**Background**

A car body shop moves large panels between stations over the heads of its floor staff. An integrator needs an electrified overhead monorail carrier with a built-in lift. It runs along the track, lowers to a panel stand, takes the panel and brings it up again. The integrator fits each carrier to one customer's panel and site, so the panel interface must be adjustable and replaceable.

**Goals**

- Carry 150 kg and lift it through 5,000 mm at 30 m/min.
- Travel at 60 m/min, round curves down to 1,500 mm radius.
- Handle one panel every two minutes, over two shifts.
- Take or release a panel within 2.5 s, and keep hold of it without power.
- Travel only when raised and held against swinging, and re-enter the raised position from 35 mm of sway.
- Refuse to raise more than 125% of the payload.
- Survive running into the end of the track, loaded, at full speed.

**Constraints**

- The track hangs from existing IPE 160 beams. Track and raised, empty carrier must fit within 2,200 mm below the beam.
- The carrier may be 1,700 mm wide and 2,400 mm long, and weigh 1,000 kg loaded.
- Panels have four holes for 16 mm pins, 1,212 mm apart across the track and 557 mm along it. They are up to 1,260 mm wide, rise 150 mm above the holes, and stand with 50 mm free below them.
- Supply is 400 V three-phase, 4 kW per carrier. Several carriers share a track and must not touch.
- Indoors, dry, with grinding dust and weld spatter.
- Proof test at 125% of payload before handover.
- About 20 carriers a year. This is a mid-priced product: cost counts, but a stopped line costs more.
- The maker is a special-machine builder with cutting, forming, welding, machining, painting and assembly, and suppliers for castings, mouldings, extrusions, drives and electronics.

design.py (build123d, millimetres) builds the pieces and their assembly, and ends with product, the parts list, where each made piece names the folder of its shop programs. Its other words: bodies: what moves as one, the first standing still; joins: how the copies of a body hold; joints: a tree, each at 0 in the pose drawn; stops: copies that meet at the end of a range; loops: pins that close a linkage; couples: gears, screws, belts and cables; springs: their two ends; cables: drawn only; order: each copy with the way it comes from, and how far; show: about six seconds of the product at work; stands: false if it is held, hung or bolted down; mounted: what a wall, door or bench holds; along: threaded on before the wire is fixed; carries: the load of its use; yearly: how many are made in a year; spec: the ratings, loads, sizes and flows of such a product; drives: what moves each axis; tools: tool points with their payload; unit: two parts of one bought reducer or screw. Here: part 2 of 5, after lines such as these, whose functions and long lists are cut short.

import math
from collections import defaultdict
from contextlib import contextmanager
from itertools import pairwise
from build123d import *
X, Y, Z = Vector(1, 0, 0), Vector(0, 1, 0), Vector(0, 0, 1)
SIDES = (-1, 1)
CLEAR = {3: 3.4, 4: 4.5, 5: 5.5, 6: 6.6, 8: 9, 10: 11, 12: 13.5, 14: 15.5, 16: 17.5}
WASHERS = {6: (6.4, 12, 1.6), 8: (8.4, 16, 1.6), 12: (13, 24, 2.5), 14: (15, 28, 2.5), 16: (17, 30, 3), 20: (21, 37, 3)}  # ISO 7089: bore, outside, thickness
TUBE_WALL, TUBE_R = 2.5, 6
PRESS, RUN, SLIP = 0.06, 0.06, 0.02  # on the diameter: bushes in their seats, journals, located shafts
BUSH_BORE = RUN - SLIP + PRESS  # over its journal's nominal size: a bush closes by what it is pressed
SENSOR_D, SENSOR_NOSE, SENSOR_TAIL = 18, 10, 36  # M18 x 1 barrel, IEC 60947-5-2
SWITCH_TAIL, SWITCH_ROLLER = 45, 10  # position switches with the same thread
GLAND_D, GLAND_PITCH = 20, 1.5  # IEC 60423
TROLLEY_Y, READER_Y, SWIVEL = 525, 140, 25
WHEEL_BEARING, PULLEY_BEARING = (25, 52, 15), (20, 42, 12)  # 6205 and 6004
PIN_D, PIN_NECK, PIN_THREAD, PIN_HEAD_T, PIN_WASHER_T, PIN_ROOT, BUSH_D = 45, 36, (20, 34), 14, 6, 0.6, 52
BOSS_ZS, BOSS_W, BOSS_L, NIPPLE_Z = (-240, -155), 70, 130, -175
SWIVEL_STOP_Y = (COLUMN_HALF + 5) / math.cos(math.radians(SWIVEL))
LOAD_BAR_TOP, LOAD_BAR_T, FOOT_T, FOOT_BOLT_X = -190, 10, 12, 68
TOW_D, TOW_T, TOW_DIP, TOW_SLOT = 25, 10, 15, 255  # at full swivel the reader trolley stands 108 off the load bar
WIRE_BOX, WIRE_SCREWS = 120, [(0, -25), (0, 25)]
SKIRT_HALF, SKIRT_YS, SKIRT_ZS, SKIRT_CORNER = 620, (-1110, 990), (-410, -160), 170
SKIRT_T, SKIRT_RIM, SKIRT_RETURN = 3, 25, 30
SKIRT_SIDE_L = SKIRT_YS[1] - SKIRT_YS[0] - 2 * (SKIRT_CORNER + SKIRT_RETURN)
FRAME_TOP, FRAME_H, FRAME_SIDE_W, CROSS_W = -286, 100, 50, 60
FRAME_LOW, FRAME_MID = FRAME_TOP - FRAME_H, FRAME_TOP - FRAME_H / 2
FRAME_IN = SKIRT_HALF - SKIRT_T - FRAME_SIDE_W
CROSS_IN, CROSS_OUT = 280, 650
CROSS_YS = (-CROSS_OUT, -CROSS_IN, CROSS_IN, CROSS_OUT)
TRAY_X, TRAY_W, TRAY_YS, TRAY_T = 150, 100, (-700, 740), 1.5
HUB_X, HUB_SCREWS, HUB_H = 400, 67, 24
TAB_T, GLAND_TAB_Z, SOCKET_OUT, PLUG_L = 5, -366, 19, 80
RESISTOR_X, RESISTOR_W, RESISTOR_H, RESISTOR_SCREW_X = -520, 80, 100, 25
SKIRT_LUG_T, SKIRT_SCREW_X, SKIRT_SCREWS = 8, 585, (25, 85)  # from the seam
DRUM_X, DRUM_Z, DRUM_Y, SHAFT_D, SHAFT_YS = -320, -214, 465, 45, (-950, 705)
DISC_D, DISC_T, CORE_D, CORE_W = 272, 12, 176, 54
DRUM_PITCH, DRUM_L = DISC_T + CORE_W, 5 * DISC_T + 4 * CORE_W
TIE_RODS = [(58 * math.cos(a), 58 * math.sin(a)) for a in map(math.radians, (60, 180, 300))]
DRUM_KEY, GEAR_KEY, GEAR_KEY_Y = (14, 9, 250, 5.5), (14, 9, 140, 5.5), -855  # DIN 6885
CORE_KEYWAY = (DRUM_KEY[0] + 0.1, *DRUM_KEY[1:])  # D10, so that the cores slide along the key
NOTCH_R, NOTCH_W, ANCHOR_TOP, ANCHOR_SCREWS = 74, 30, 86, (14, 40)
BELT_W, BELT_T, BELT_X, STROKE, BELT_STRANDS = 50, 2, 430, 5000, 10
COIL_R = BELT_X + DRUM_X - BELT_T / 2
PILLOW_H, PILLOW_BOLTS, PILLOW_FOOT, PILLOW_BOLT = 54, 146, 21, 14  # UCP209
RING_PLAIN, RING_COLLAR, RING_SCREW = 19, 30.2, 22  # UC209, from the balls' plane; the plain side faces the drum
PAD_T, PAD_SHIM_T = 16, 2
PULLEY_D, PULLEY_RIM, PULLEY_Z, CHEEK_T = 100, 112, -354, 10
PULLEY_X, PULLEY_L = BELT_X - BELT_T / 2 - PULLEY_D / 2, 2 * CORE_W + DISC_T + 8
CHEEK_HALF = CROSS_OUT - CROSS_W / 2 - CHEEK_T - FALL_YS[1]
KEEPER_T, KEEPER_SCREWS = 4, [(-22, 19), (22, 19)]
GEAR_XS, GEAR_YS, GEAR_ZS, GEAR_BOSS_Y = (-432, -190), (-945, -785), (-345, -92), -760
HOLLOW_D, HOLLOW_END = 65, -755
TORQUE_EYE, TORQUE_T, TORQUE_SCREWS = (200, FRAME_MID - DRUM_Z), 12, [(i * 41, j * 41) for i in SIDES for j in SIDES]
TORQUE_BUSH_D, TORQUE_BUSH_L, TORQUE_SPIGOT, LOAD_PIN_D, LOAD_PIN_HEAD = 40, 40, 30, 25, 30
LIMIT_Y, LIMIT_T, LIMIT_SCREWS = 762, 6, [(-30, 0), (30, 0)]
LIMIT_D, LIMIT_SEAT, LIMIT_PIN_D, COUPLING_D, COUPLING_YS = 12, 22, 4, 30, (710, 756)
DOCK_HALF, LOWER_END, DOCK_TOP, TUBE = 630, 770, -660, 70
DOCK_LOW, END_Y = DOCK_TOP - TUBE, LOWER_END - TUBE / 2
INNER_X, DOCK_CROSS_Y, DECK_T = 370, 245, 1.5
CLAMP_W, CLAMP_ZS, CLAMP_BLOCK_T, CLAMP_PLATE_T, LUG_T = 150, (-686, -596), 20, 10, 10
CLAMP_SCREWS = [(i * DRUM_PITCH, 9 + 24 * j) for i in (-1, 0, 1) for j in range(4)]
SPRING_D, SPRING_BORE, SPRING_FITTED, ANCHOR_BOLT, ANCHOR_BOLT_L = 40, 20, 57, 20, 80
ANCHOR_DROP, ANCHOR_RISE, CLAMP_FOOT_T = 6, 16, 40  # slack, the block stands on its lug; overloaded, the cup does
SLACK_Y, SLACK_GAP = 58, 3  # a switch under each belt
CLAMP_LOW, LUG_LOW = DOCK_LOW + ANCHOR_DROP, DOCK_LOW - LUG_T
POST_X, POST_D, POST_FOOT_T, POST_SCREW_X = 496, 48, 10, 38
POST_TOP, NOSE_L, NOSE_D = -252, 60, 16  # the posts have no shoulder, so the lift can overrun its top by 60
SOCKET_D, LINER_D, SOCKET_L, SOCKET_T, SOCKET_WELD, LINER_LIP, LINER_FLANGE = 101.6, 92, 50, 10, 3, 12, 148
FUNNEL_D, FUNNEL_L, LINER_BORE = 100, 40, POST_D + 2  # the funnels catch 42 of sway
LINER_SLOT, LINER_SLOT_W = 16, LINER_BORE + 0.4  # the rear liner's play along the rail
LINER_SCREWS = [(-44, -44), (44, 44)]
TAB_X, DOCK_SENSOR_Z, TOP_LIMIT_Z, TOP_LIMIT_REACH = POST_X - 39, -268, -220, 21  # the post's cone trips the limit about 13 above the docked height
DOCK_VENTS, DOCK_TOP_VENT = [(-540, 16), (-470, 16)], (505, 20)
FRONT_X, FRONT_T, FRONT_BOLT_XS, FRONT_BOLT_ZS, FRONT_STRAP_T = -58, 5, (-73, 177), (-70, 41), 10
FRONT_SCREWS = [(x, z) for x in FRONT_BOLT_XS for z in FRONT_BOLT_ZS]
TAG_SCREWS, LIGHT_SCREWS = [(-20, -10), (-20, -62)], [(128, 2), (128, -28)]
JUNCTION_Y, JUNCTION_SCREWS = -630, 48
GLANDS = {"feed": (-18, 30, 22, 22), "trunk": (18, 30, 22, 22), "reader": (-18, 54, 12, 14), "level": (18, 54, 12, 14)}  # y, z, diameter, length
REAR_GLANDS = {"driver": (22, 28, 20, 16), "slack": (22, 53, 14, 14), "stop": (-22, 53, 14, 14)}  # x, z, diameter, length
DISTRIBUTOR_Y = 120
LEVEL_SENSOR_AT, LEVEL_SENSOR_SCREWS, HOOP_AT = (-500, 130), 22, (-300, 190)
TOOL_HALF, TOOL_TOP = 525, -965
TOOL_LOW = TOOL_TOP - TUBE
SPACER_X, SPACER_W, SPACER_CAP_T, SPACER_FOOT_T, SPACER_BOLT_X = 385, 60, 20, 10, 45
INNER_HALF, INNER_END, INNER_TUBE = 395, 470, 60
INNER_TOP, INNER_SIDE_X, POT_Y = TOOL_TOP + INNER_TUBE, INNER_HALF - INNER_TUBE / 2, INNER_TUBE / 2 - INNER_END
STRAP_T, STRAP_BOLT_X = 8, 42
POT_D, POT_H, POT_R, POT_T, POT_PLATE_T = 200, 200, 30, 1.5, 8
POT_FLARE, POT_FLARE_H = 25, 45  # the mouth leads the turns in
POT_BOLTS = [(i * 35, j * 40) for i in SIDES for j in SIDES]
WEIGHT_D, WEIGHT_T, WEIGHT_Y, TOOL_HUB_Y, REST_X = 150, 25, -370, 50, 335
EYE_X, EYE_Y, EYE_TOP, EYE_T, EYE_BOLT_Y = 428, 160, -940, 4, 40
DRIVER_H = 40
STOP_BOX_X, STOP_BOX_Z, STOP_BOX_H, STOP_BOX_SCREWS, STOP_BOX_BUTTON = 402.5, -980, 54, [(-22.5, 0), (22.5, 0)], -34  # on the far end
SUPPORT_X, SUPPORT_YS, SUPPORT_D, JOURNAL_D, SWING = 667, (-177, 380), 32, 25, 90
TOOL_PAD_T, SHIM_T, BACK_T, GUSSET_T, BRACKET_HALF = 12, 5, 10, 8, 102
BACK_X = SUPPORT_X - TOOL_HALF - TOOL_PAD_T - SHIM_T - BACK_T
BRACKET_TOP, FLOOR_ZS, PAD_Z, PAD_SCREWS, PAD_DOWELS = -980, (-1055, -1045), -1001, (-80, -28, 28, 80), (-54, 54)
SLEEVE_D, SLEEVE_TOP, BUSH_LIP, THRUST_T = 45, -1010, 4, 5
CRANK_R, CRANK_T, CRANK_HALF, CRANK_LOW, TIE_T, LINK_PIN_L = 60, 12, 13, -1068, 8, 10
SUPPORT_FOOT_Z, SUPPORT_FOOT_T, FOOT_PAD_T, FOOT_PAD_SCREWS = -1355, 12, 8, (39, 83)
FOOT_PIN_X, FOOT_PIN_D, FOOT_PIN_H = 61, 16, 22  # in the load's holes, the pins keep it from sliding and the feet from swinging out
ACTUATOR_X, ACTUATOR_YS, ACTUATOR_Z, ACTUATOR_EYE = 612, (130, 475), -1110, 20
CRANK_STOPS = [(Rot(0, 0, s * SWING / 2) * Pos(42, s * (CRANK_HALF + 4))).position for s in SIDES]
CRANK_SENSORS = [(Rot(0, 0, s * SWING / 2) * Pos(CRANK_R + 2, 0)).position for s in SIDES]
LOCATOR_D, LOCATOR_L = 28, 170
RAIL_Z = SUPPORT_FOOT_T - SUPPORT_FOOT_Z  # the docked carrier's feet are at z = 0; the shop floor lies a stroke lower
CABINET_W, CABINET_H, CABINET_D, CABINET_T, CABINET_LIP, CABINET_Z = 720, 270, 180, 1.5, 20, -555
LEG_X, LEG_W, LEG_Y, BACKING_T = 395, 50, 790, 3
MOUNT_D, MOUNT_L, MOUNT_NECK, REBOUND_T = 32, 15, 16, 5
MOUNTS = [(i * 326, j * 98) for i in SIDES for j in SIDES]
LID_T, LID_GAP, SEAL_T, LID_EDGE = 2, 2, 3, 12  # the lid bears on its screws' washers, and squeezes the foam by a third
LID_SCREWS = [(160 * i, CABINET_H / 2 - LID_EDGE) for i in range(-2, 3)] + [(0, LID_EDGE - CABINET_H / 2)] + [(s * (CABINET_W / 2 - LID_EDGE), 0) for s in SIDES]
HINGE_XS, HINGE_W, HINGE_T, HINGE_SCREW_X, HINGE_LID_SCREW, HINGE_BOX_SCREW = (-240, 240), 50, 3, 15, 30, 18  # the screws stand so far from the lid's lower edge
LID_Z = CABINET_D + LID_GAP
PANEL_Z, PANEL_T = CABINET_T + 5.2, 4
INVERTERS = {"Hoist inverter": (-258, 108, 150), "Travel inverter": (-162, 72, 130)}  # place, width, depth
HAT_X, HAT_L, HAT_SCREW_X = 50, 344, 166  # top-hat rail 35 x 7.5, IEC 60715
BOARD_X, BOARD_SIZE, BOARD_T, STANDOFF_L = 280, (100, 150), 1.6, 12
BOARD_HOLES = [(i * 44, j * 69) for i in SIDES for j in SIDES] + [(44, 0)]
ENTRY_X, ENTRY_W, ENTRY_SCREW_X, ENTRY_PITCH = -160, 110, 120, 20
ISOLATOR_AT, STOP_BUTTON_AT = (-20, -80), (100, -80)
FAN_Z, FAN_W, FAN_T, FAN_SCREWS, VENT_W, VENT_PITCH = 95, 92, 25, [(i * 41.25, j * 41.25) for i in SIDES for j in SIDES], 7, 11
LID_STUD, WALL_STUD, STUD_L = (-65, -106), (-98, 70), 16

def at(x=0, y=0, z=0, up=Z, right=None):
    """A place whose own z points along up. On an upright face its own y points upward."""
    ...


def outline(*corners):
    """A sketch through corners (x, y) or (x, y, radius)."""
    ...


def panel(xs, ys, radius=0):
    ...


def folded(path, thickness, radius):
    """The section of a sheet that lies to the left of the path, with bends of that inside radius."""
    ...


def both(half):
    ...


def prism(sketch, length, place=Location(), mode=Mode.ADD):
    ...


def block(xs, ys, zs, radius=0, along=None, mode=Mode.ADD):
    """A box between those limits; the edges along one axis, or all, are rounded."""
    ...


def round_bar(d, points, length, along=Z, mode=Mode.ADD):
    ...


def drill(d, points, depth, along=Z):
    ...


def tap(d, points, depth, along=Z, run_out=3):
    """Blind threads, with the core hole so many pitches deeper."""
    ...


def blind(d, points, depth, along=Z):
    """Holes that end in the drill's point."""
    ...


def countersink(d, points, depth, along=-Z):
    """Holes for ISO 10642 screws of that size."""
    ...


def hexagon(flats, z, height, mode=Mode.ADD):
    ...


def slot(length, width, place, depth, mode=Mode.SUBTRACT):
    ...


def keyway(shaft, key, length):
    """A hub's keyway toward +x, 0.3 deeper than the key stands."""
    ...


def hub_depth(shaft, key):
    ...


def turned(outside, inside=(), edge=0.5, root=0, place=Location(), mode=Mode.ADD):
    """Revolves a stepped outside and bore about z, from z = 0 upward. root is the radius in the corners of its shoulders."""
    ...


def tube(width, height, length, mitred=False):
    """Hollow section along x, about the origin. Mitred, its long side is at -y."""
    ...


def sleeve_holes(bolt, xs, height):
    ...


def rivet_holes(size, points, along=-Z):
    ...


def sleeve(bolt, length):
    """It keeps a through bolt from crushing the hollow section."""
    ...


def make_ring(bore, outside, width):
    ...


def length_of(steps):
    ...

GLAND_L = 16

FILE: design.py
def make_swivel_boss():
    with BuildPart() as part:
        block(both(BOSS_W / 2), both(BOSS_L / 2), BOSS_ZS)
        drill(BUSH_D, [(0, 0, BOSS_ZS[0])], BOSS_ZS[1] - BOSS_ZS[0])
        blind(10, [(0, SWIVEL_STOP_Y, BOSS_ZS[1])], 21, -Z)
        drill(6, [(0, -BOSS_L / 2, NIPPLE_Z)], 10, Y)
        drill(5, [(0, -BOSS_L / 2, NIPPLE_Z)], BOSS_L / 2, Y)
    return part.part


def make_grease_nipple():
    with BuildPart() as part:
        turned([(6, 5.5), (4, 6.5), (6.5, 4)], place=Pos(0, 0, -5.5))
        hexagon(7, 0, 3)
    return part.part


def make_load_bar_plate():
    end, low = CROSS_OUT + CROSS_W / 2 - 8, FRAME_TOP + FOOT_T
    with BuildPart() as part:
        prism(outline((-end, low), (end, low), (end, LOAD_BAR_TOP, 20), (-end, LOAD_BAR_TOP, 20)), LOAD_BAR_T)
        prism(panel((READER_Y - 18, READER_Y + 18), (LOAD_BAR_TOP - TOW_DIP - 5, LOAD_BAR_TOP + 10), 8), LOAD_BAR_T, mode=Mode.SUBTRACT)  # the tow pin's way
    return part.part


def make_load_bar_foot():
    with BuildPart() as part:
        prism(panel(both(FOOT_BOLT_X + 22), both(CROSS_W / 2), 6), FOOT_T)
        drill(CLEAR[12], [(s * FOOT_BOLT_X, 0) for s in SIDES], FOOT_T)
    return part.part


def make_tow_plate():
    """Its cross slot lets the reader trolley follow curves."""
    side = [(40, -50, 0), (40, READER_Y - 35, 0), (TOW_SLOT / 2 + 15, READER_Y - 35, 8), (TOW_SLOT / 2 + 15, READER_Y + 35, 8)]
    with BuildPart() as part:
        prism(outline(*side, *((-x, y, r) for x, y, r in side[::-1])), TOW_T)
        slot(TOW_SLOT, TOW_D + 0.4, Pos(0, READER_Y), TOW_T)
        drill(CLEAR[6], WIRE_SCREWS, TOW_T)
    return part.part


def make_wire_encoder():
    with BuildPart() as part:
        block(both(30), both(WIRE_BOX / 2), (-WIRE_BOX, 0), 12, Axis.X)
        turned([(16, 10, 8)], place=at(0, 0, -WIRE_BOX, -Z))
        drill(6, WIRE_SCREWS, 12, -Z)
    return part.part


def make_wire_eye():
    with BuildPart() as part:
        turned([(6, 12), (16, 5)], place=Pos(0, 0, -12))
        turned([(25, 5)], [(15, 5)], edge=1, place=at(0, -2.5, 15, Y))
    return part.part


# ---- Upper frame


def make_frame_side():
    with BuildPart() as part:
        tube(FRAME_SIDE_W, FRAME_H, SKIRT_SIDE_L)
        rivet_holes(6, [(s * (SKIRT_SIDE_L / 2 - back), FRAME_IN + FRAME_SIDE_W / 2 - SKIRT_SCREW_X, FRAME_H / 2) for s in SIDES for back in SKIRT_SCREWS])
    return part.part


def frame_cross(*rivet_xs):
    tube(CROSS_W, FRAME_H, 2 * FRAME_IN)
    sleeve_holes(12, both(FOOT_BOLT_X), FRAME_H)
    drill(PILLOW_BOLT + 2, [(DRUM_X + s * PILLOW_BOLTS / 2, 0, FRAME_H / 2) for s in SIDES], TUBE_WALL, -Z)
    rivet_holes(5, [(x, 0, FRAME_H / 2) for x in rivet_xs])


def make_frame_cross():
    with BuildPart() as part:
        frame_cross(TRAY_X, HUB_X - HUB_SCREWS, HUB_X + HUB_SCREWS, RESISTOR_X - RESISTOR_SCREW_X, RESISTOR_X + RESISTOR_SCREW_X)
    return part.part


def make_front_cross():
    """The torque post is welded into both of its walls."""
    with BuildPart() as part:
        frame_cross(TRAY_X)
        drill(TORQUE_SPIGOT, [(DRUM_X + TORQUE_EYE[0], -CROSS_W / 2, 0)], CROSS_W, Y)
    return part.part


def make_frame_sleeve():
    return sleeve(12, FRAME_H)


OUTRIGGER_YS = (CROSS_OUT + CROSS_W / 2, LEG_Y + LEG_W + 10)
LEG_ZS = (CABINET_Z - CABINET_H / 2, FRAME_LOW)


def make_outrigger():
    with BuildPart() as part:
        tube(CROSS_W, FRAME_H, OUTRIGGER_YS[1] - OUTRIGGER_YS[0])
    return part.part


def make_cabinet_leg():
    with BuildPart() as part:
        tube(LEG_W, LEG_W, LEG_ZS[1] - LEG_ZS[0])
    return part.part


def make_cabinet_backing():
    with BuildPart() as part:
        prism(panel(both(LEG_X + LEG_W / 2 - TUBE_R), (LEG_ZS[0], LEG_ZS[1] - 10), 3), BACKING_T)
        prism(panel(both(MOUNTS[-1][0] - 40), (CABINET_Z - 90, CABINET_Z + 90), 20), BACKING_T, mode=Mode.SUBTRACT)
        drill(MOUNT_NECK + 0.2, [(x, CABINET_Z + z) for x, z in MOUNTS], BACKING_T)
    return part.part


def make_skirt_side():
    low, top = SKIRT_ZS
    with BuildPart() as part:
        prism(folded([(-SKIRT_RIM, low), (0, low), (0, top), (-SKIRT_RIM, top)], SKIRT_T, SKIRT_T), SKIRT_SIDE_L, Pos(0, 0, -SKIRT_SIDE_L / 2))
    return part.part


def skirt_end_path(inset=0):
    """The corners of a skirt end, so far inside its skin, from the seams at y = 0."""
    shift, depth = inset * math.tan(math.radians(22.5)), SKIRT_CORNER + SKIRT_RETURN
    side = [(SKIRT_HALF - inset, 0), (SKIRT_HALF - inset, SKIRT_RETURN - shift), (SKIRT_HALF - SKIRT_CORNER - shift, depth - inset)]
    return side + [(-x, y) for x, y in side[::-1]]


def make_skirt_end():
    with BuildPart() as part:
        prism(folded(skirt_end_path(), SKIRT_T, SKIRT_T), SKIRT_ZS[1] - SKIRT_ZS[0])
    return part.part


def make_skirt_rim():
    first, *corners, last = skirt_end_path(SKIRT_T)
    with BuildPart() as part:
        prism(outline(first, *((x, y, SKIRT_T + 1) for x, y in corners), last, *skirt_end_path(SKIRT_RIM)[::-1]), SKIRT_T)
    return part.part


def make_skirt_lug():
    """The skirt's ends are screwed on, so that the hoist's gearmotor can slide off its shaft."""
    with BuildPart() as part:
        prism(panel((SKIRT_SCREW_X - 13, SKIRT_HALF - SKIRT_T), (-SKIRT_SCREWS[1] - 15, SKIRT_RETURN - 6), 2), SKIRT_LUG_T)
        drill(8, [(SKIRT_SCREW_X, -back) for back in SKIRT_SCREWS], SKIRT_LUG_T)
    return part.part


def make_bearing_pad():
    with BuildPart() as part:
        block(both(100), both(CROSS_W / 2 - TUBE_R), (0, PAD_T))
        drill(PILLOW_BOLT, [(s * PILLOW_BOLTS / 2, 0) for s in SIDES], PAD_T)
    return part.part


def make_bearing_shim():
    """Changed for thinner ones until the four pillow blocks stand in line."""
    with BuildPart() as part:
        prism(panel(both(95), both(CROSS_W / 2 - TUBE_R), 5), PAD_SHIM_T)
        drill(CLEAR[PILLOW_BOLT], [(s * PILLOW_BOLTS / 2, 0) for s in SIDES], PAD_SHIM_T)
    return part.part


def make_pulley_cheek():
    """The axle drops into its slot from above."""
    root, half = FRAME_IN - PULLEY_X, PULLEY_BEARING[0] / 2 + 0.15
    with BuildPart() as part:
        prism(outline((root, FRAME_LOW + TUBE_R - PULLEY_Z), (root, FRAME_TOP - TUBE_R - PULLEY_Z), (40, 32), (-36, 32, 8), (-36, -30, 20), (40, -30)), CHEEK_T)
        slot(80, 2 * half, Pos(0, 40 - half) * Rot(0, 0, 90), CHEEK_T)
        drill(6, KEEPER_SCREWS, CHEEK_T)
    return part.part


def make_socket_plate():
    with BuildPart() as part:
        prism(panel((POST_X - 64, SKIRT_HALF - 15), (CROSS_OUT - 15, END_Y + 65), 8), SOCKET_T)
        drill(SOCKET_D + 0.4, [(POST_X, END_Y)], SOCKET_T)
        drill(8, [(POST_X + x, END_Y + y) for x, y in LINER_SCREWS], SOCKET_T)
    return part.part


def make_docking_socket():
    """Its weld lies in a chamfer and is dressed flush, so that the liner's flange lies flat."""
    with BuildPart() as part:
        turned([(SOCKET_D - 2 * SOCKET_WELD, SOCKET_WELD, SOCKET_D), (SOCKET_D, SOCKET_L - SOCKET_WELD)], [(LINER_D, SOCKET_L)])
    return part.part


def socket_liner():
    """Shoulder screws keep it in without squeezing it."""
    turned([(LINER_FLANGE, LINER_LIP), (LINER_D - 0.2, SOCKET_L)], [(FUNNEL_D, FUNNEL_L, LINER_BORE), (LINER_BORE, LINER_LIP + SOCKET_L - FUNNEL_L)])
    drill(CLEAR[10], LINER_SCREWS, LINER_LIP)


def make_socket_liner():
    with BuildPart() as part:
        socket_liner()
    return part.part


def make_slotted_liner():
    """Its slot takes up what the two welded frames differ in length."""
    with BuildPart() as part:
        socket_liner()
        slot(LINER_SLOT_W + LINER_SLOT, LINER_SLOT_W, Rot(0, 0, 90), LINER_LIP + SOCKET_L)
    return part.part


def make_sensor_tab():
    """It stands on the outer cross member, beside the post."""
    root, top = END_Y - CROSS_OUT + CROSS_W / 2 - TUBE_R, TOP_LIMIT_Z + 20
    with BuildPart() as part:
        prism(outline((-20, FRAME_TOP, 8), (root, FRAME_TOP), (root, FRAME_TOP + 15), (20, top, 8), (-20, top, 8)), TAB_T)
        drill(SENSOR_D, [(0, DOCK_SENSOR_Z), (0, TOP_LIMIT_Z)], TAB_T)
    return part.part


def make_gland_tab():
    """It holds the spiral cable's socket over the middle of the pot."""
    root = POT_Y + CROSS_IN + CROSS_W / 2
    with BuildPart() as part:
        prism(outline((root, -20), (20, -20, 8), (20, 20, 8), (root, 20)), TAB_T)
        drill(GLAND_D, [(0, 0)], TAB_T)
    return part.part


def make_sensor():
    with BuildPart() as part:
        turned([(SENSOR_D, SENSOR_NOSE + SENSOR_TAIL - 10), (12, 10)], place=Pos(0, 0, -SENSOR_NOSE))
        hexagon(24, 0, 4)
    return part.part


def switch_body(thread):
    turned([(SENSOR_D, thread + SWITCH_TAIL - 10), (14, 10)], place=Pos(0, 0, -thread))
    hexagon(24, 0, 4)


def make_top_limit_switch():
    axle = SWITCH_ROLLER / 2 - TOP_LIMIT_REACH
    with BuildPart() as part:
        switch_body(TAB_T + 3)
        round_bar(9, [(0, 0, 0)], -axle, -Z)
        round_bar(SWITCH_ROLLER, [(-2.5, 0, axle)], 5, X)
    return part.part


SLACK_REACH = LUG_T + ANCHOR_DROP - SLACK_GAP


def make_slack_switch():
    """Its plunger is drawn standing out; it gives way until the block stands on the lug."""
    with BuildPart() as part:
        switch_body(LUG_T)
        turned([(8, SLACK_REACH)], edge=1, place=Pos(0, 0, -SLACK_REACH))
    return part.part


def make_cable_socket():
    with BuildPart() as part:
        turned([(GLAND_D, TAB_T + 7), (23, SOCKET_OUT)], place=Pos(0, 0, -TAB_T - 7))
        hexagon(27, 0, 5)
    return part.part


def make_cable_plug():
    """Its coupling ring screws on the socket, and its clamp takes the cable's pull."""
    with BuildPart() as part:
        turned([(28, 22), (24, PLUG_L - 40), (18, 18)], edge=1)
        drill(23, [(0, 0)], 12)
    return part.part


def make_braking_resistor():
    """A coil in a perforated cage, which bridges the inner cross members."""
    half, end = RESISTOR_W / 2, CROSS_IN - 15
    with BuildPart() as part:
        block(both(half), both(end), (0, RESISTOR_H), 3, Axis.Y)
        block(both(half - 1), both(end - 1), (1, RESISTOR_H - 1), mode=Mode.SUBTRACT)
        for k in range(-9, 10):
            block(both(half - 12), (25 * k - 4, 25 * k + 4), (0, RESISTOR_H), mode=Mode.SUBTRACT)
        round_bar(45, [(0, -end, RESISTOR_H / 2)], 2 * end, Y)
        round_bar(20, [(0, end, RESISTOR_H / 2)], GLAND_L, Y)
        for s in SIDES:
            block(both(half - 3), sorted((s * (end - 1), s * (CROSS_IN + 12))), (0, 2))
        drill(CLEAR[5], [(i * RESISTOR_SCREW_X, j * CROSS_IN) for i in SIDES for j in SIDES], 2)
    return part.part


def hub_port(k):
    return Vector(33 * (k // 2) - 49.5, 14 * SIDES[k % 2], HUB_H + 14)


def make_sensor_hub():
    """Eight M12 sockets, and one for the trunk at its +x end."""
    with BuildPart() as part:
        block(both(HUB_SCREWS + 9), both(27), (0, HUB_H), 5, Axis.Z)
        round_bar(14, [tuple(hub_port(k)) for k in range(8)], 14, -Z)
        round_bar(14, [(HUB_SCREWS + 9, 0, HUB_H / 2)], 12, X)
        drill(CLEAR[5], [(s * HUB_SCREWS, 0) for s in SIDES], HUB_H)
    return part.part


def make_actuator_driver():
    """A socket for each actuator, and a gland for supply and bus at its +x end."""
    with BuildPart() as part:
        block(both(HUB_SCREWS + 9), both(27), (0, 4), 5, Axis.Z)
        block(both(HUB_SCREWS - 9), both(27), (4, DRIVER_H), 5, Axis.Z)
        round_bar(18, [(s * 30, 0, DRIVER_H) for s in SIDES], 14)
        round_bar(16, [(HUB_SCREWS - 9, 15, 24)], 14, X)
        drill(CLEAR[5], [(s * HUB_SCREWS, 0) for s in SIDES], 4)
    return part.part


def make_cable_tray():
    half = TRAY_W / 2
    with BuildPart() as part:
        prism(folded([(-half, 35), (-half, 0), (half, 0), (half, 35)], TRAY_T, TRAY_T), TRAY_YS[1] - TRAY_YS[0], Pos(0, 0, -TRAY_YS[1]))
        drill(CLEAR[5], [(0, 0, -y) for y in CROSS_YS], TRAY_T, Y)
    return part.part


# ---- Hoist

KEYS = [(-DRUM_Y, DRUM_KEY), (DRUM_Y, DRUM_KEY), (GEAR_KEY_Y, GEAR_KEY)]
LIMIT_PIN_YS = (SHAFT_YS[1] - 12, COUPLING_YS[0] + 8, COUPLING_YS[1] - 8)  # through the shaft, and through each hub of the coupling


def make_drum_shaft():
    # Too long for the lathe: its ends are broken with a file, and the lead-ins are in the bores that go onto it
    with BuildPart() as part:
        round_bar(SHAFT_D, [(0, SHAFT_YS[0], 0)], SHAFT_YS[1] - SHAFT_YS[0], Y)
        for y, (wide, high, long, deep) in KEYS:
            slot(long, wide, at(0, y, SHAFT_D / 2 - deep, right=Y), high)
        tap(16, [(0, SHAFT_YS[0], 0)], 36, Y)
        blind(LIMIT_D, [(0, SHAFT_YS[1], 0)], LIMIT_SEAT + 3, -Y)
        drill(LIMIT_PIN_D, [(0, LIMIT_PIN_YS[0], -SHAFT_D)], 2 * SHAFT_D)
    return part.part


def make_drum_disc():
    with BuildPart() as part:
        round_bar(DISC_D, [(0, 0)], DISC_T)
        drill(SHAFT_D + 0.4, [(0, 0)], DISC_T)
        block((0, hub_depth(SHAFT_D, DRUM_KEY) + 0.5), both(DRUM_KEY[0] / 2 + 0.3), (0, DISC_T), mode=Mode.SUBTRACT)
        drill(CLEAR[10], TIE_RODS, DISC_T)
    return part.part


def make_drum_core():
    with BuildPart() as part:
        turned([(CORE_D, CORE_W)], [(SHAFT_D + SLIP, CORE_W)])
        keyway(SHAFT_D, CORE_KEYWAY, CORE_W)
        drill(CLEAR[10], TIE_RODS, CORE_W)
        block((NOTCH_R, CORE_D), both(NOTCH_W / 2), (0, CORE_W), mode=Mode.SUBTRACT)
        tap(6, [(NOTCH_R, 0, z) for z in ANCHOR_SCREWS], 15, -X)
    return part.part


def make_belt_anchor():
    with BuildPart() as part:
        block((NOTCH_R + BELT_T, ANCHOR_TOP), both(12.5), (2, CORE_W - 2))
        countersink(6, [(ANCHOR_TOP, 0, z) for z in ANCHOR_SCREWS], 10, -X)
    return part.part


def make_belt_coil():
    """The wound part of a belt, with its tail under the anchor."""
    zs = (CORE_W / 2 - BELT_W / 2, CORE_W / 2 + BELT_W / 2)
    with BuildPart() as part:
        round_bar(2 * COIL_R, [(0, 0, zs[0])], BELT_W)
        drill(CORE_D, [(0, 0)], CORE_W)
        block((NOTCH_R, NOTCH_R + BELT_T), both(NOTCH_W / 2), zs)
        block((NOTCH_R, CORE_D / 2 + 1), (NOTCH_W / 2 - BELT_T, NOTCH_W / 2), zs)
        drill(CLEAR[6], [(NOTCH_R, 0, z) for z in ANCHOR_SCREWS], BELT_T, X)
    return part.part


FALL_TOPS = {-1: DRUM_Z - 30, 1: PULLEY_Z + 3}


def make_belt_fall(side):
    """The end of a belt that hangs from drum or pulley when the lift is docked."""
    with BuildPart() as part:
        block(both(BELT_T / 2), both(BELT_W / 2), (CLAMP_ZS[0], FALL_TOPS[side]))
    return part.part


def shaft_spacer(length):
    with BuildPart() as part:
        turned([(57, length)], [(SHAFT_D + 0.3, length)])
    return part.part


def make_drum_spacer():
    return shaft_spacer(CROSS_OUT - RING_PLAIN - DRUM_Y - DRUM_L / 2)


def make_gear_spacer():
    return shaft_spacer(-HOLLOW_END - CROSS_OUT - RING_COLLAR)


def make_shaft_washer():
    with BuildPart() as part:
        turned([(60, 8)], [(CLEAR[16], 8)])
    return part.part


def make_pillow_block():
    """UCP209 with its outer ring; the shaft runs along z."""
    with BuildPart() as part:
        block(both(95), (-PILLOW_H, PILLOW_FOOT - PILLOW_H), both(27), 10, Axis.Y)
        prism(outline((-56, PILLOW_FOOT - PILLOW_H), (56, PILLOW_FOOT - PILLOW_H), (50, 0), (-50, 0)), 26, Pos(0, 0, -13))
        turned([(106, 30)], edge=4, place=Pos(0, 0, -15))
        drill(58 + RUN, [(0, 0, -25)], 50)
        drill(68, [(0, 0, -8.05)], 16.1)
        for s in SIDES:
            slot(20, 17, at(s * PILLOW_BOLTS / 2, -PILLOW_H, 0, Y), PILLOW_FOOT)
    return part.part


def make_pillow_ring():
    with BuildPart() as part:
        turned([(58, RING_PLAIN - 8), (67, 16), (58, RING_COLLAR - 8)], [(SHAFT_D, RING_PLAIN + RING_COLLAR)], place=Pos(0, 0, -RING_PLAIN))
        drill(6, [(0, 0, RING_SCREW)], 30, X)
    return part.part


def make_torque_arm():
    with BuildPart() as part:
        with BuildSketch():
            with BuildLine():
                CenterArc((0, 0), 80, 0, 360)
                CenterArc(TORQUE_EYE, 36, 0, 360)
            make_hull()
        extrude(amount=TORQUE_T)
        drill(HOLLOW_D + 10, [(0, 0)], TORQUE_T)
        drill(TORQUE_BUSH_D, [TORQUE_EYE], TORQUE_T)
        drill(CLEAR[12], TORQUE_SCREWS, TORQUE_T)
    return part.part


TORQUE_POST = [(TORQUE_SPIGOT - 0.2, CROSS_W), (40, -CROSS_OUT - CROSS_W / 2 - GEAR_BOSS_Y - (TORQUE_T + TORQUE_BUSH_L) / 2)]


def make_torque_post():
    with BuildPart() as part:
        turned(TORQUE_POST)
        tap(16, [(0, 0, length_of(TORQUE_POST))], 32, -Z)
    return part.part


def make_torque_bush():
    """Rubber between two steel sleeves; the inner one rides on the load pin."""
    with BuildPart() as part:
        turned([(LOAD_PIN_D + 5, 4), (TORQUE_BUSH_D, TORQUE_BUSH_L - 8), (LOAD_PIN_D + 5, 4)], [(LOAD_PIN_D + 0.2, TORQUE_BUSH_L)], place=Pos(0, 0, -TORQUE_BUSH_L / 2))
    return part.part


def make_load_pin():
    """It weighs the lift by the torque arm's push; its origin is the shoulder that seats on the post."""
    journal = TORQUE_BUSH_L + 0.5
    with BuildPart() as part:
        turned([(16, 26), (LOAD_PIN_D, journal), (LOAD_PIN_D + 5, 3), (22, LOAD_PIN_HEAD - 3)], place=Pos(0, 0, -26))
        hexagon(27, journal + 3, 12)
    return part.part


PULLEY = [(PULLEY_RIM, 4), (PULLEY_D, CORE_W), (PULLEY_RIM, DISC_T), (PULLEY_D, CORE_W), (PULLEY_RIM, 4)]
PULLEY_AXLE = [(PULLEY_BEARING[0], 6), (15, 5), (PULLEY_BEARING[0], 2 * (CHEEK_HALF + CHEEK_T) - 1)]


def make_belt_pulley():
    _, seat, width = PULLEY_BEARING
    with BuildPart() as part:
        turned(PULLEY, [(seat - SLIP, width), (seat - 6, PULLEY_L - 2 * width), (seat - SLIP, width)])
    return part.part


def make_pulley_axle():
    with BuildPart() as part:
        turned(PULLEY_AXLE)
    return part.part


def make_pulley_spacer():
    length = CHEEK_HALF - PULLEY_L / 2 - 0.5
    with BuildPart() as part:
        turned([(26, length)], [(PULLEY_BEARING[0] + 0.2, length)])
    return part.part


def make_keeper_plate():
    with BuildPart() as part:
        prism(panel(both(33), (7.7, 30), 3), KEEPER_T)
        drill(CLEAR[6], KEEPER_SCREWS, KEEPER_T)
    return part.part


def make_limit_bracket():
    left, low = -LEG_X - DRUM_X - CROSS_W / 2 + TUBE_R, FRAME_TOP - DRUM_Z
    with BuildPart() as part:
        prism(outline((left, low), (-20, low), (45, -25, 15), (45, 30, 10), (-45, 30, 15), (left, low + 25)), LIMIT_T)
        drill(20, [(0, 0)], LIMIT_T)
        drill(8, LIMIT_SCREWS, LIMIT_T)  # room to centre the switch on the shaft
    return part.part


def make_limit_switch():
    with BuildPart() as part:
        block(both(42), both(42), (0, 45), 8, Axis.Z)
        block(both(40), both(40), (45, 125), 14, Axis.Z)
        drill(LIMIT_D + RUN, [(0, 0)], 20)
        drill(40, [(0, 0, 20)], 20.2)
        drill(6, LIMIT_SCREWS, 14)
    return part.part


def make_limit_shaft():
    face = LIMIT_Y + LIMIT_T
    out = face - LIMIT_PIN_YS[2] + 7
    with BuildPart() as part:
        turned([(LIMIT_D - SLIP, out + 20.1), (38, 20)], place=Pos(0, 0, -out))
        drill(LIMIT_PIN_D, [(0, -LIMIT_D, LIMIT_PIN_YS[2] - face)], 2 * LIMIT_D, Y)
    return part.part


def make_limit_stub():
    start = SHAFT_YS[1] - LIMIT_SEAT
    with BuildPart() as part:
        turned([(LIMIT_D - SLIP, LIMIT_PIN_YS[1] + LIMIT_PIN_YS[0] - 2 * start)])
        drill(LIMIT_PIN_D, [(0, -LIMIT_D, y - start) for y in LIMIT_PIN_YS[:2]], 2 * LIMIT_D, Y)
    return part.part


def make_limit_coupling():
    """Its bellows takes up what the drum shaft and the switch are out of line."""
    start = COUPLING_YS[0]
    with BuildPart() as part:
        turned([(COUPLING_D, 16), *[(COUPLING_D - 8, 2), (COUPLING_D - 2, 2)] * 3, (COUPLING_D - 8, 2), (COUPLING_D, 16)], [(LIMIT_D, 15), (LIMIT_D + 7, 16), (LIMIT_D, 15)])
        drill(LIMIT_PIN_D, [(0, -COUPLING_D, y - start) for y in LIMIT_PIN_YS[1:]], 2 * COUPLING_D, Y)
    return part.part


# ---- Docking frame


def make_dock_side():
    with BuildPart() as part:
        tube(TUBE, TUBE, 2 * LOWER_END, mitred=True)
    return part.part


COLUMN_BOLT_XS = [s * SPACER_X + t * SPACER_BOLT_X for s in SIDES for t in SIDES]
POST_BOLT_XS = [s * POST_SCREW_X - POST_X for s in SIDES]
STRAP_BOLT_XS = [s * INNER_SIDE_X + t * STRAP_BOLT_X for s in SIDES for t in SIDES]


def make_tube_sleeve():
    return sleeve(10, TUBE)


def make_inner_sleeve():
    return sleeve(12, INNER_TUBE)


def make_dock_end():
    with BuildPart() as part:
        tube(TUBE, TUBE, 2 * DOCK_HALF, mitred=True)
        sleeve_holes(10, COLUMN_BOLT_XS + POST_BOLT_XS, TUBE)
        drill(8, [(x, -TUBE / 2, z) for x, z in DOCK_VENTS], TUBE_WALL, Y)
        drill(10, [(*DOCK_TOP_VENT, TUBE / 2)], TUBE_WALL, -Z)
    return part.part


def make_dock_runner():
    with BuildPart() as part:
        tube(TUBE, TUBE, 2 * (LOWER_END - TUBE))
        rivet_holes(5, [(JUNCTION_Y + s * JUNCTION_SCREWS, 0, TUBE / 2) for s in SIDES])
    return part.part


def make_dock_cross():
    with BuildPart() as part:
        tube(TUBE, TUBE, 2 * INNER_X - TUBE)
    return part.part


def make_dock_stub():
    with BuildPart() as part:
        tube(TUBE, TUBE, DOCK_HALF - INNER_X - 1.5 * TUBE)
    return part.part


def make_deck():
    with BuildPart() as part:
        prism(panel(both(INNER_X - 10), (-DOCK_CROSS_Y - 20, END_Y - 15), 5), DECK_T)
        drill(CLEAR[6], [(0, 0)], DECK_T)
        drill(CLEAR[5], [(s * HUB_SCREWS, DISTRIBUTOR_Y) for s in SIDES], DECK_T)
    return part.part


def make_shelf():
    x, y = LEVEL_SENSOR_AT
    with BuildPart() as part:
        prism(panel((TUBE - DOCK_HALF - 15, -INNER_X - 15), (15, 290), 5), DECK_T)
        drill(CLEAR[5], [(x, y + s * LEVEL_SENSOR_SCREWS) for s in SIDES], DECK_T)
    return part.part


def make_cable_hoop():
    with BuildPart() as part:
        prism(folded([(-45, 0), (-45, 36), (45, 36), (45, 0)], 4, 4), 40)
    return part.part


def make_level_sensor():
    with BuildPart() as part:
        block(both(20), both(LEVEL_SENSOR_SCREWS + 10), (0, 24), 4, Axis.Z)
        round_bar(20, [(8, 0, 14)], 45, Vector(1, 0, 1).normalized())
        drill(CLEAR[5], [(0, s * LEVEL_SENSOR_SCREWS) for s in SIDES], 24)
    return part.part


def make_levelling_lug():
    """Its wide hole lets the clamp rock, so that twin belts share their load."""
    side = [(INNER_X - TUBE / 2 + 12 - BELT_X, 45, 6), (-25, SLACK_Y + 20, 6), (28, SLACK_Y + 20, 10)]
    with BuildPart() as part:
        prism(outline(*side, *((x, -y, r) for x, y, r in side[::-1])), LUG_T)
        drill(ANCHOR_BOLT + 2, [(0, 0)], LUG_T)
        drill(SENSOR_D, [(0, s * SLACK_Y) for s in SIDES], LUG_T)
    return part.part


def make_spring_cup():
    floor, wall = ANCHOR_BOLT_L - ANCHOR_DROP - LUG_T - SPRING_FITTED, SPRING_FITTED - ANCHOR_RISE
    with BuildPart() as part:
        turned([(SPRING_D + 10, floor + wall)], [(ANCHOR_BOLT + 0.5, floor), (SPRING_D + 2, wall)], place=Pos(0, 0, -floor))
    return part.part


def make_die_spring():
    return make_ring(SPRING_BORE + 1, SPRING_D - 1, SPRING_FITTED)


CLAMP_H = CLAMP_ZS[1] - CLAMP_ZS[0]
CLAMP_GROOVES, CLAMP_GROOVE = [21 + 24 * k for k in range(3)], (8, 1.5)


def make_clamp_block():
    """The squeezed belts swell into its cross grooves; they are drawn flat."""
    with BuildPart() as part:
        block(both(CLAMP_W / 2), (CLAMP_LOW - CLAMP_ZS[0], CLAMP_H), (-CLAMP_BLOCK_T, CLAMP_FOOT_T - CLAMP_BLOCK_T))
        block(both(CLAMP_W / 2), (0, CLAMP_H), (0, CLAMP_FOOT_T), mode=Mode.SUBTRACT)
        for y in CLAMP_GROOVES:
            block(both(CLAMP_W / 2), (y - CLAMP_GROOVE[0] / 2, y + CLAMP_GROOVE[0] / 2), (-CLAMP_GROOVE[1], 0), mode=Mode.SUBTRACT)
        drill(6, CLAMP_SCREWS, CLAMP_BLOCK_T, -Z)
        tap(16, [(0, CLAMP_LOW - CLAMP_ZS[0], BELT_T / 2)], 26, Y, run_out=1.5)
    return part.part


def make_clamp_plate():
    with BuildPart() as part:
        prism(panel(both(CLAMP_W / 2 + 2), (0.5, CLAMP_H), 6), CLAMP_PLATE_T)
        drill(CLEAR[6], CLAMP_SCREWS, CLAMP_PLATE_T)
    return part.part


POST = [(POST_D, POST_TOP - DOCK_TOP - POST_FOOT_T), (POST_D, NOSE_L, NOSE_D)]


def make_docking_post():
    with BuildPart() as part:
        turned(POST)
    return part.part


def make_post_foot():
    with BuildPart() as part:
        prism(panel(both(POST_SCREW_X + 15), (-TUBE / 2, 50), 4), POST_FOOT_T)
        drill(CLEAR[10], [(s * POST_SCREW_X, 0) for s in SIDES], POST_FOOT_T)
    return part.part


def make_front_plate():
    with BuildPart() as part:
        prism(panel((-102, 198), (-82, 52), 4), FRONT_T)
        drill(CLEAR[6], FRONT_SCREWS, FRONT_T)
        drill(5, TAG_SCREWS + LIGHT_SCREWS, FRONT_T)
    return part.part


def make_front_strap():
    """Behind the hollow section."""
    low, high = FRONT_BOLT_ZS
    with BuildPart() as part:
        prism(panel(both(12), (low - 11, high + 11), 4), FRONT_STRAP_T)
        drill(6, [(0, z) for z in FRONT_BOLT_ZS], FRONT_STRAP_T)
    return part.part


def make_tag_reader():
    with BuildPart() as part:
        block((-39, -1), (-128, 4), (0, 26), 4, Axis.Z)
        block((-62, -39), (-22, 0), (2, 24), 3)
        drill(CLEAR[5], TAG_SCREWS, 26)
    return part.part


def make_light_sensor():
    with BuildPart() as part:
        block((95, 143), (-46, 20), (0, 26), 4, Axis.Z)
        round_bar(14, [(108, 20, 13)], 14, Y)
        drill(CLEAR[5], LIGHT_SCREWS, 26)
    return part.part

def cable_lug(half, height):
    with BuildPart() as part:
        prism(outline((-half, 0), (half, 0), (half, height, 6), (-half, height, 6)), 6)
        drill(10, [(0, height - 16)], 6)
    return part.part


def make_cable_lug():
    return cable_lug(22, 70)


def make_cable_tab():
    return cable_lug(18, 38)


def make_junction_box():
    with BuildPart() as part:
        block(both(32), both(JUNCTION_SCREWS + 9), (0, 4), 5, Axis.Z)
        block(both(40), both(38), (4, 70), 6, Axis.Z)
        block(both(42), both(40), (66, 84), 5)
        for y, z, d, long in GLANDS.values():
            round_bar(d, [(40, y, z)], long, X)
        for x, z, d, long in REAR_GLANDS.values():
            round_bar(d, [(x, 38, z)], long, Y)
        drill(CLEAR[5], [(0, s * JUNCTION_SCREWS) for s in SIDES], 4)
    return part.part


# ---- Tooling frame and inner frame


def make_tool_side():
    with BuildPart() as part:
        tube(TUBE, TUBE, 2 * LOWER_END, mitred=True)
        rivet_holes(6, [(EYE_Y + s * EYE_BOLT_Y, -TUBE / 2, 0) for s in SIDES], Y)
    return part.part


def make_tool_end():
    with BuildPart() as part:
        tube(TUBE, TUBE, 2 * TOOL_HALF, mitred=True)
        sleeve_holes(10, COLUMN_BOLT_XS, TUBE)
        rivet_holes(5, [(x - STOP_BOX_X, -TUBE / 2, STOP_BOX_Z - TOOL_TOP + TUBE / 2) for x, _ in STOP_BOX_SCREWS], Y)
    return part.part


def make_stop_box():
    """The stop button that is in reach when the lift is down."""
    with BuildPart() as part:
        block(both(34), (STOP_BOX_BUTTON - 26, 12), (0, STOP_BOX_H), 6, Axis.Z)
        round_bar(14, [(34, STOP_BOX_BUTTON, STOP_BOX_H / 2)], 14, X)
        drill(22, [(0, STOP_BOX_BUTTON, STOP_BOX_H)], 14, -Z)
        drill(CLEAR[5], STOP_BOX_SCREWS, STOP_BOX_H)
    return part.part


def make_tool_cross():
    with BuildPart() as part:
        tube(TUBE, TUBE, 2 * (TOOL_HALF - TUBE))
        sleeve_holes(10, STRAP_BOLT_XS, TUBE)
    return part.part


SPACER_ZS = (TOOL_TOP + SPACER_FOOT_T, DOCK_LOW - SPACER_CAP_T)


def make_spacer_column():
    with BuildPart() as part:
        tube(SPACER_W, SPACER_W, SPACER_ZS[1] - SPACER_ZS[0])
    return part.part


def column_plate(thickness):
    with BuildPart() as part:
        block(both(SPACER_BOLT_X + 15), both(TUBE / 2), (0, thickness))
        drill(10, [(s * SPACER_BOLT_X, 0) for s in SIDES], thickness)
    return part.part


def make_column_cap():
    return column_plate(SPACER_CAP_T)


def make_column_foot():
    return column_plate(SPACER_FOOT_T)


def make_inner_side():
    with BuildPart() as part:
        tube(INNER_TUBE, INNER_TUBE, 2 * INNER_END, mitred=True)
        sleeve_holes(12, [-WEIGHT_Y], INNER_TUBE)
        rivet_holes(5, [(-TOOL_HUB_Y + s * HUB_SCREWS, 0, INNER_TUBE / 2) for s in SIDES])
    return part.part


def make_inner_end():
    with BuildPart() as part:
        tube(INNER_TUBE, INNER_TUBE, 2 * INNER_HALF, mitred=True)
        rivet_holes(6, [(REST_X, 0, INNER_TUBE / 2)])
    return part.part


def make_frame_strap():
    with BuildPart() as part:
        prism(panel(both(STRAP_BOLT_X + 16), both(20), 5), STRAP_T)
        drill(CLEAR[10], [(s * STRAP_BOLT_X, 0) for s in SIDES], STRAP_T)
    return part.part


def make_trim_weight():
    with BuildPart() as part:
        turned([(WEIGHT_D, WEIGHT_T)], [(CLEAR[12], WEIGHT_T)], edge=2)
    return part.part


def make_rest_pad():
    with BuildPart() as part:
        block(both(40), both(30), (0, 15))
        countersink(6, [(0, 0, 15)], 15)
    return part.part


def pot_section():
    return folded([(0, 0), (POT_D / 2, 0), (POT_D / 2, POT_H - POT_FLARE_H), (POT_D / 2 + POT_FLARE, POT_H)], POT_T, POT_R)


def make_cable_pot():
    with BuildPart() as part:
        revolve(Plane.XZ * pot_section(), Axis.Z)
        drill(8, [(0, 0)], POT_T)
        drill(CLEAR[8], POT_BOLTS, POT_T)
    return part.part


def make_pot_plate():
    with BuildPart() as part:
        round_bar(POT_D + 10, [(0, 0)], POT_PLATE_T)
        drill(CLEAR[8], POT_BOLTS, POT_PLATE_T)
    return part.part


def make_pot_strap():
    with BuildPart() as part:
        prism(panel(both(52), both(55), 6), POT_PLATE_T)
        drill(8, POT_BOLTS, POT_PLATE_T)
    return part.part


def make_sensor_bracket():
    under = EYE_TOP - EYE_T
    with BuildPart() as part:
        prism(folded([(-TOOL_HALF, TOOL_LOW + 8), (-TOOL_HALF, under), (22 - EYE_X, under)], EYE_T, EYE_T), 130, Pos(0, 0, -65))
        drill(CLEAR[6], [(-TOOL_HALF, TOOL_TOP - TUBE / 2, s * EYE_BOLT_Y) for s in SIDES], EYE_T, -X)
        drill(SENSOR_D, [(-EYE_X, under, 0)], EYE_T, Y)
    return part.part


# ---- Swing supports: x points inboard from the shaft


def pad_holes(screws, dowels, thickness):
    drill(screws, [(y, 0) for y in PAD_SCREWS], thickness)
    drill(dowels, [(y, 0) for y in PAD_DOWELS], thickness)


def make_tooling_pad():
    with BuildPart() as part:
        prism(panel(both(BRACKET_HALF - 4), both(22), 4), TOOL_PAD_T)
        pad_holes(10, 8, TOOL_PAD_T)
    return part.part


def make_tooling_shim():
    with BuildPart() as part:
        prism(panel(both(BRACKET_HALF - 4), both(20), 4), SHIM_T)
        pad_holes(CLEAR[10], CLEAR[8], SHIM_T)
    return part.part


def make_bracket_back():
    with BuildPart() as part:
        prism(panel(both(BRACKET_HALF), (FLOOR_ZS[0] - PAD_Z, BRACKET_TOP - PAD_Z)), BACK_T)
        pad_holes(CLEAR[10], 8, BACK_T)
    return part.part


def make_bracket_gusset():
    back, low = BACK_X + BACK_T, FLOOR_ZS[0]
    with BuildPart() as part:
        prism(outline((back, low), (back, BRACKET_TOP), (back - 25, BRACKET_TOP, 10), (-20, low + 22, 6), (-20, low)), GUSSET_T)
    return part.part


def bracket_floor():
    side = [(BACK_X, BRACKET_HALF, 0), (-25, BRACKET_HALF, 0), (-75, BRACKET_HALF - 45, 20)]
    prism(outline(*side, *((x, -y, r) for x, y, r in side[::-1])), FLOOR_ZS[1] - FLOOR_ZS[0])
    drill(SLEEVE_D + 0.4, [(0, 0)], 20)


def make_bracket_floor():
    with BuildPart() as part:
        bracket_floor()
    return part.part


def make_actuator_floor():
    with BuildPart() as part:
        bracket_floor()
        drill(8, [tuple(p) for p in CRANK_STOPS], 20)
        drill(SENSOR_D, [tuple(p) for p in CRANK_SENSORS], 20)
    return part.part


SLEEVE_L = SLEEVE_TOP - FLOOR_ZS[0]
SUPPORT_SHAFT = [(20, SUPPORT_FOOT_T), (SUPPORT_D, CRANK_LOW - SUPPORT_FOOT_Z), (JOURNAL_D - SLIP, SLEEVE_TOP + BUSH_LIP - CRANK_LOW), (16, 28)]
STANDOFF_LOW = ACTUATOR_Z + ACTUATOR_EYE / 2 + 0.1
LINK_PIN_SEAT = CRANK_LOW - WASHERS[8][2]  # on its washer, the link pin ends inside the crank
TIE_LOW = LINK_PIN_SEAT - 0.1 - LINK_PIN_L


def make_support_sleeve():
    """Reamed after welding."""
    return make_ring(SUPPORT_D, SLEEVE_D, SLEEVE_L)


def make_support_bush():
    with BuildPart() as part:
        turned([(SUPPORT_D + PRESS, SLEEVE_L), (42, BUSH_LIP)], [(JOURNAL_D + BUSH_BORE, SLEEVE_L + BUSH_LIP)])
    return part.part


def make_support_shaft():
    with BuildPart() as part:
        turned(SUPPORT_SHAFT, edge=1)
        drill(5, [(0, -SUPPORT_D, CRANK_LOW + CRANK_T / 2 + RAIL_Z)], 2 * SUPPORT_D, Y)
    return part.part


def make_thrust_washer():
    with BuildPart() as part:
        turned([(42, THRUST_T)], [(16.5, THRUST_T)])
    return part.part


def make_support_foot():
    with BuildPart() as part:
        slot(115, 42, Pos(36.5, 0), SUPPORT_FOOT_T, Mode.ADD)
        drill(20.4, [(0, 0)], SUPPORT_FOOT_T)
        drill(5, [(x, 0) for x in FOOT_PAD_SCREWS], SUPPORT_FOOT_T)
        drill(10, [(FOOT_PIN_X, 0)], SUPPORT_FOOT_T)
    return part.part


def make_foot_pad():
    with BuildPart() as part:
        block((FOOT_PAD_SCREWS[0] - 9, FOOT_PAD_SCREWS[1] + 9), both(15), (0, FOOT_PAD_T))
        drill(FOOT_PIN_D + 0.5, [(FOOT_PIN_X, 0)], FOOT_PAD_T)
        countersink(5, [(x, 0, FOOT_PAD_T) for x in FOOT_PAD_SCREWS], FOOT_PAD_T)
    return part.part


def make_foot_pin():
    top = FOOT_PAD_T + FOOT_PIN_H
    with BuildPart() as part:
        turned([(10, SUPPORT_FOOT_T - 1), (FOOT_PIN_D, top - 10), (FOOT_PIN_D, 10, 9)], place=Pos(0, 0, 1 - SUPPORT_FOOT_T))
        hexagon(5, top - 6, 6, Mode.SUBTRACT)
    return part.part


def make_support_crank():
    with BuildPart() as part:
        round_bar(48, [(0, 0)], CRANK_T)
        slot(CRANK_R + 2 * CRANK_HALF, 2 * CRANK_HALF, Pos(CRANK_R / 2, 0), CRANK_T, Mode.ADD)
        drill(JOURNAL_D, [(0, 0)], CRANK_T)
        drill(8, [(CRANK_R, 0)], CRANK_T)
        drill(5, [(0, -30, CRANK_T / 2)], 60, Y)
    return part.part


def make_tie_rod():
    span = SUPPORT_YS[1] - SUPPORT_YS[0]
    with BuildPart() as part:
        slot(span + 30, 30, Pos(span / 2, 0), TIE_T, Mode.ADD)
        drill(10, [(0, 0), (span, 0)], TIE_T)
    return part.part


def make_rod_standoff():
    """Tapped through."""
    return make_ring(8, 20, TIE_LOW - STANDOFF_LOW)


def make_actuator_standoff():
    length = FLOOR_ZS[0] - STANDOFF_LOW
    with BuildPart() as part:
        turned([(20, length)])
        tap(8, [(0, 0, length)], 16, -Z)
    return part.part


def make_actuator_case():
    """Along x from its rear eye."""
    with BuildPart() as part:
        round_bar(24, [(0, 0, -ACTUATOR_EYE / 2)], ACTUATOR_EYE)
        block((0, 20), both(12), both(ACTUATOR_EYE / 2))
        block((16, 175), both(22), (-44, 21), 9, Axis.X)
        round_bar(34, [(175, 0, 0)], 62, X)
        drill(16 + RUN, [(25, 0, 0)], 220, X)
        drill(10, [(0, 0, -ACTUATOR_EYE / 2)], ACTUATOR_EYE)
    return part.part


def make_actuator_rod():
    """Along -x from its eye."""
    with BuildPart() as part:
        round_bar(22, [(0, 0, -ACTUATOR_EYE / 2)], ACTUATOR_EYE)
        round_bar(16, [(0, 0, 0)], 230, -X)
        drill(10, [(0, 0, -ACTUATOR_EYE / 2)], ACTUATOR_EYE)
    return part.part


def make_locating_pin():
    with BuildPart() as part:
        turned([(LOCATOR_D, LOCATOR_L - 30), (LOCATOR_D, 30, 12)])
    return part.part


# ---- Control cabinet: z points out from its back wall


def make_cabinet():
    """Back, top and bottom, with the lips that the lid seals on. The filter fan keeps it above room pressure, and its air leaves downward."""
    w, h, t = CABINET_W / 2, CABINET_H / 2, CABINET_T
    lip = h - CABINET_LIP
    with BuildPart() as part:
        prism(folded([(-lip, CABINET_D), (-h, CABINET_D), (-h, 0), (h, 0), (h, CABINET_D), (lip, CABINET_D)], t, t), CABINET_W, at(-w, up=X))
        drill(CLEAR[6], MOUNTS, t)
        drill(6.4, [(x, y, CABINET_D) for x, y in LID_SCREWS if y], t, -Z)
        drill(6.4, [(ENTRY_X + s * ENTRY_SCREW_X, h, ENTRY_W) for s in SIDES], t, -Y)
        drill(6.4, [(x + s * HINGE_SCREW_X, -h, LID_Z + LID_T - HINGE_BOX_SCREW) for x in HINGE_XS for s in SIDES], t, Y)
        block((ENTRY_X - ENTRY_SCREW_X + 12, ENTRY_X + ENTRY_SCREW_X - 12), (h - t, h), (ENTRY_W - 12, ENTRY_W + 12), 4, Axis.Y, Mode.SUBTRACT)
        for k in range(16):
            slot(116, VENT_W, at(w - 50 - VENT_PITCH * k, -h, FAN_Z, Y, Z), t)
    return part.part


def cabinet_end():
    """It stands inside the cabinet's open end, with its outer face at x = 0."""
    t, h, lip = CABINET_T, CABINET_H / 2 - CABINET_T, CABINET_H / 2 - CABINET_LIP - 0.3
    side = [(h, t, t), (h, CABINET_D - t, t), (lip + 2, CABINET_D - t, 0), (lip + 2, CABINET_D - 4 * t, 0), (lip, CABINET_D - 4 * t, 0)]
    prism(outline(*side, *((-y, z, r) for y, z, r in side[::-1])), t, at(-t, up=X))
    prism(folded([(0, CABINET_D / 2), (0, CABINET_D), (-CABINET_LIP, CABINET_D)], t, t), 2 * lip, at(0, lip, 0, -Y))
    drill(6.4, [(-LID_EDGE, 0, CABINET_D)], t, -Z)


def make_cabinet_end():
    with BuildPart() as part:
        cabinet_end()
        for k in (-2.5, -1.5, -0.5, 0.5, 1.5, 2.5):
            slot(86 - 4 * k * k, VENT_W, at(0, VENT_PITCH * k, FAN_Z, -X, Z), CABINET_T)
        drill(CLEAR[4], [(0, y, FAN_Z + z) for y, z in FAN_SCREWS], CABINET_T, -X)
    return part.part


def make_cabinet_fan():
    with BuildPart() as part:
        block(both(FAN_W / 2), both(FAN_W / 2), (0, FAN_T), 5, Axis.Z)
        drill(FAN_W - 4, [(0, 0)], FAN_T)
        round_bar(36, [(0, 0)], FAN_T)
        with PolarLocations(30, 4, 45), Locations((0, 0, 1.5)):
            Box(32, 4, 3)
        with PolarLocations(29, 7), Locations(Pos(0, 0, 14) * Rot(35, 0, 0)):
            Box(26, 20, 1.5)
        drill(4, FAN_SCREWS, FAN_T)
    return part.part


def make_earth_stud():
    with BuildPart() as part:
        turned([(7.5, 1), (6, STUD_L - 1)], edge=0.3)
    return part.part


def make_closed_end():
    with BuildPart() as part:
        cabinet_end()
    return part.part


def make_lid_seal():
    w, h = CABINET_W / 2, CABINET_H / 2
    with BuildPart() as part:
        prism(panel(both(w - 2), both(h - 2), 5), SEAL_T)
        prism(panel(both(w - CABINET_LIP), both(h - CABINET_LIP), 5), SEAL_T, mode=Mode.SUBTRACT)
        drill(9, LID_SCREWS, SEAL_T)
    return part.part


HINGE_SCREWS = [(x + s * HINGE_SCREW_X, HINGE_LID_SCREW - CABINET_H / 2) for x in HINGE_XS for s in SIDES]


def make_cabinet_lid():
    with BuildPart() as part:
        prism(panel(both(CABINET_W / 2), both(CABINET_H / 2), 5), LID_T)
        drill(CLEAR[5], LID_SCREWS + HINGE_SCREWS, LID_T)
        drill(22.5, [ISOLATOR_AT, STOP_BUTTON_AT], LID_T)  # IEC 60947-5-1, 22.5 mounting holes
    return part.part


def inverter_screws(name):
    x, width, _ = INVERTERS[name]
    return [(x + s * (width / 2 - 6), -s * 69) for s in SIDES]


def make_mounting_panel():
    with BuildPart() as part:
        prism(panel(both(CABINET_W / 2 - CABINET_LIP - 2), both(CABINET_H / 2 - CABINET_LIP - 3), 5), PANEL_T)
        drill(CLEAR[6], MOUNTS, PANEL_T)
        drill(4, [p for name in INVERTERS for p in inverter_screws(name)] + [(HAT_X + s * HAT_SCREW_X, 0) for s in SIDES], PANEL_T)
        drill(4.2, [(BOARD_X + u, v) for u, v in BOARD_HOLES], PANEL_T)
    return part.part


def make_rubber_mount():
    """Its neck sits in the backing plate, and a screw through its steel sleeve keeps it captive."""
    with BuildPart() as part:
        turned([(MOUNT_NECK, BACKING_T), (MOUNT_D, MOUNT_L)], [(CLEAR[6], BACKING_T + MOUNT_L)], place=Pos(0, 0, -MOUNT_L - BACKING_T))
    return part.part
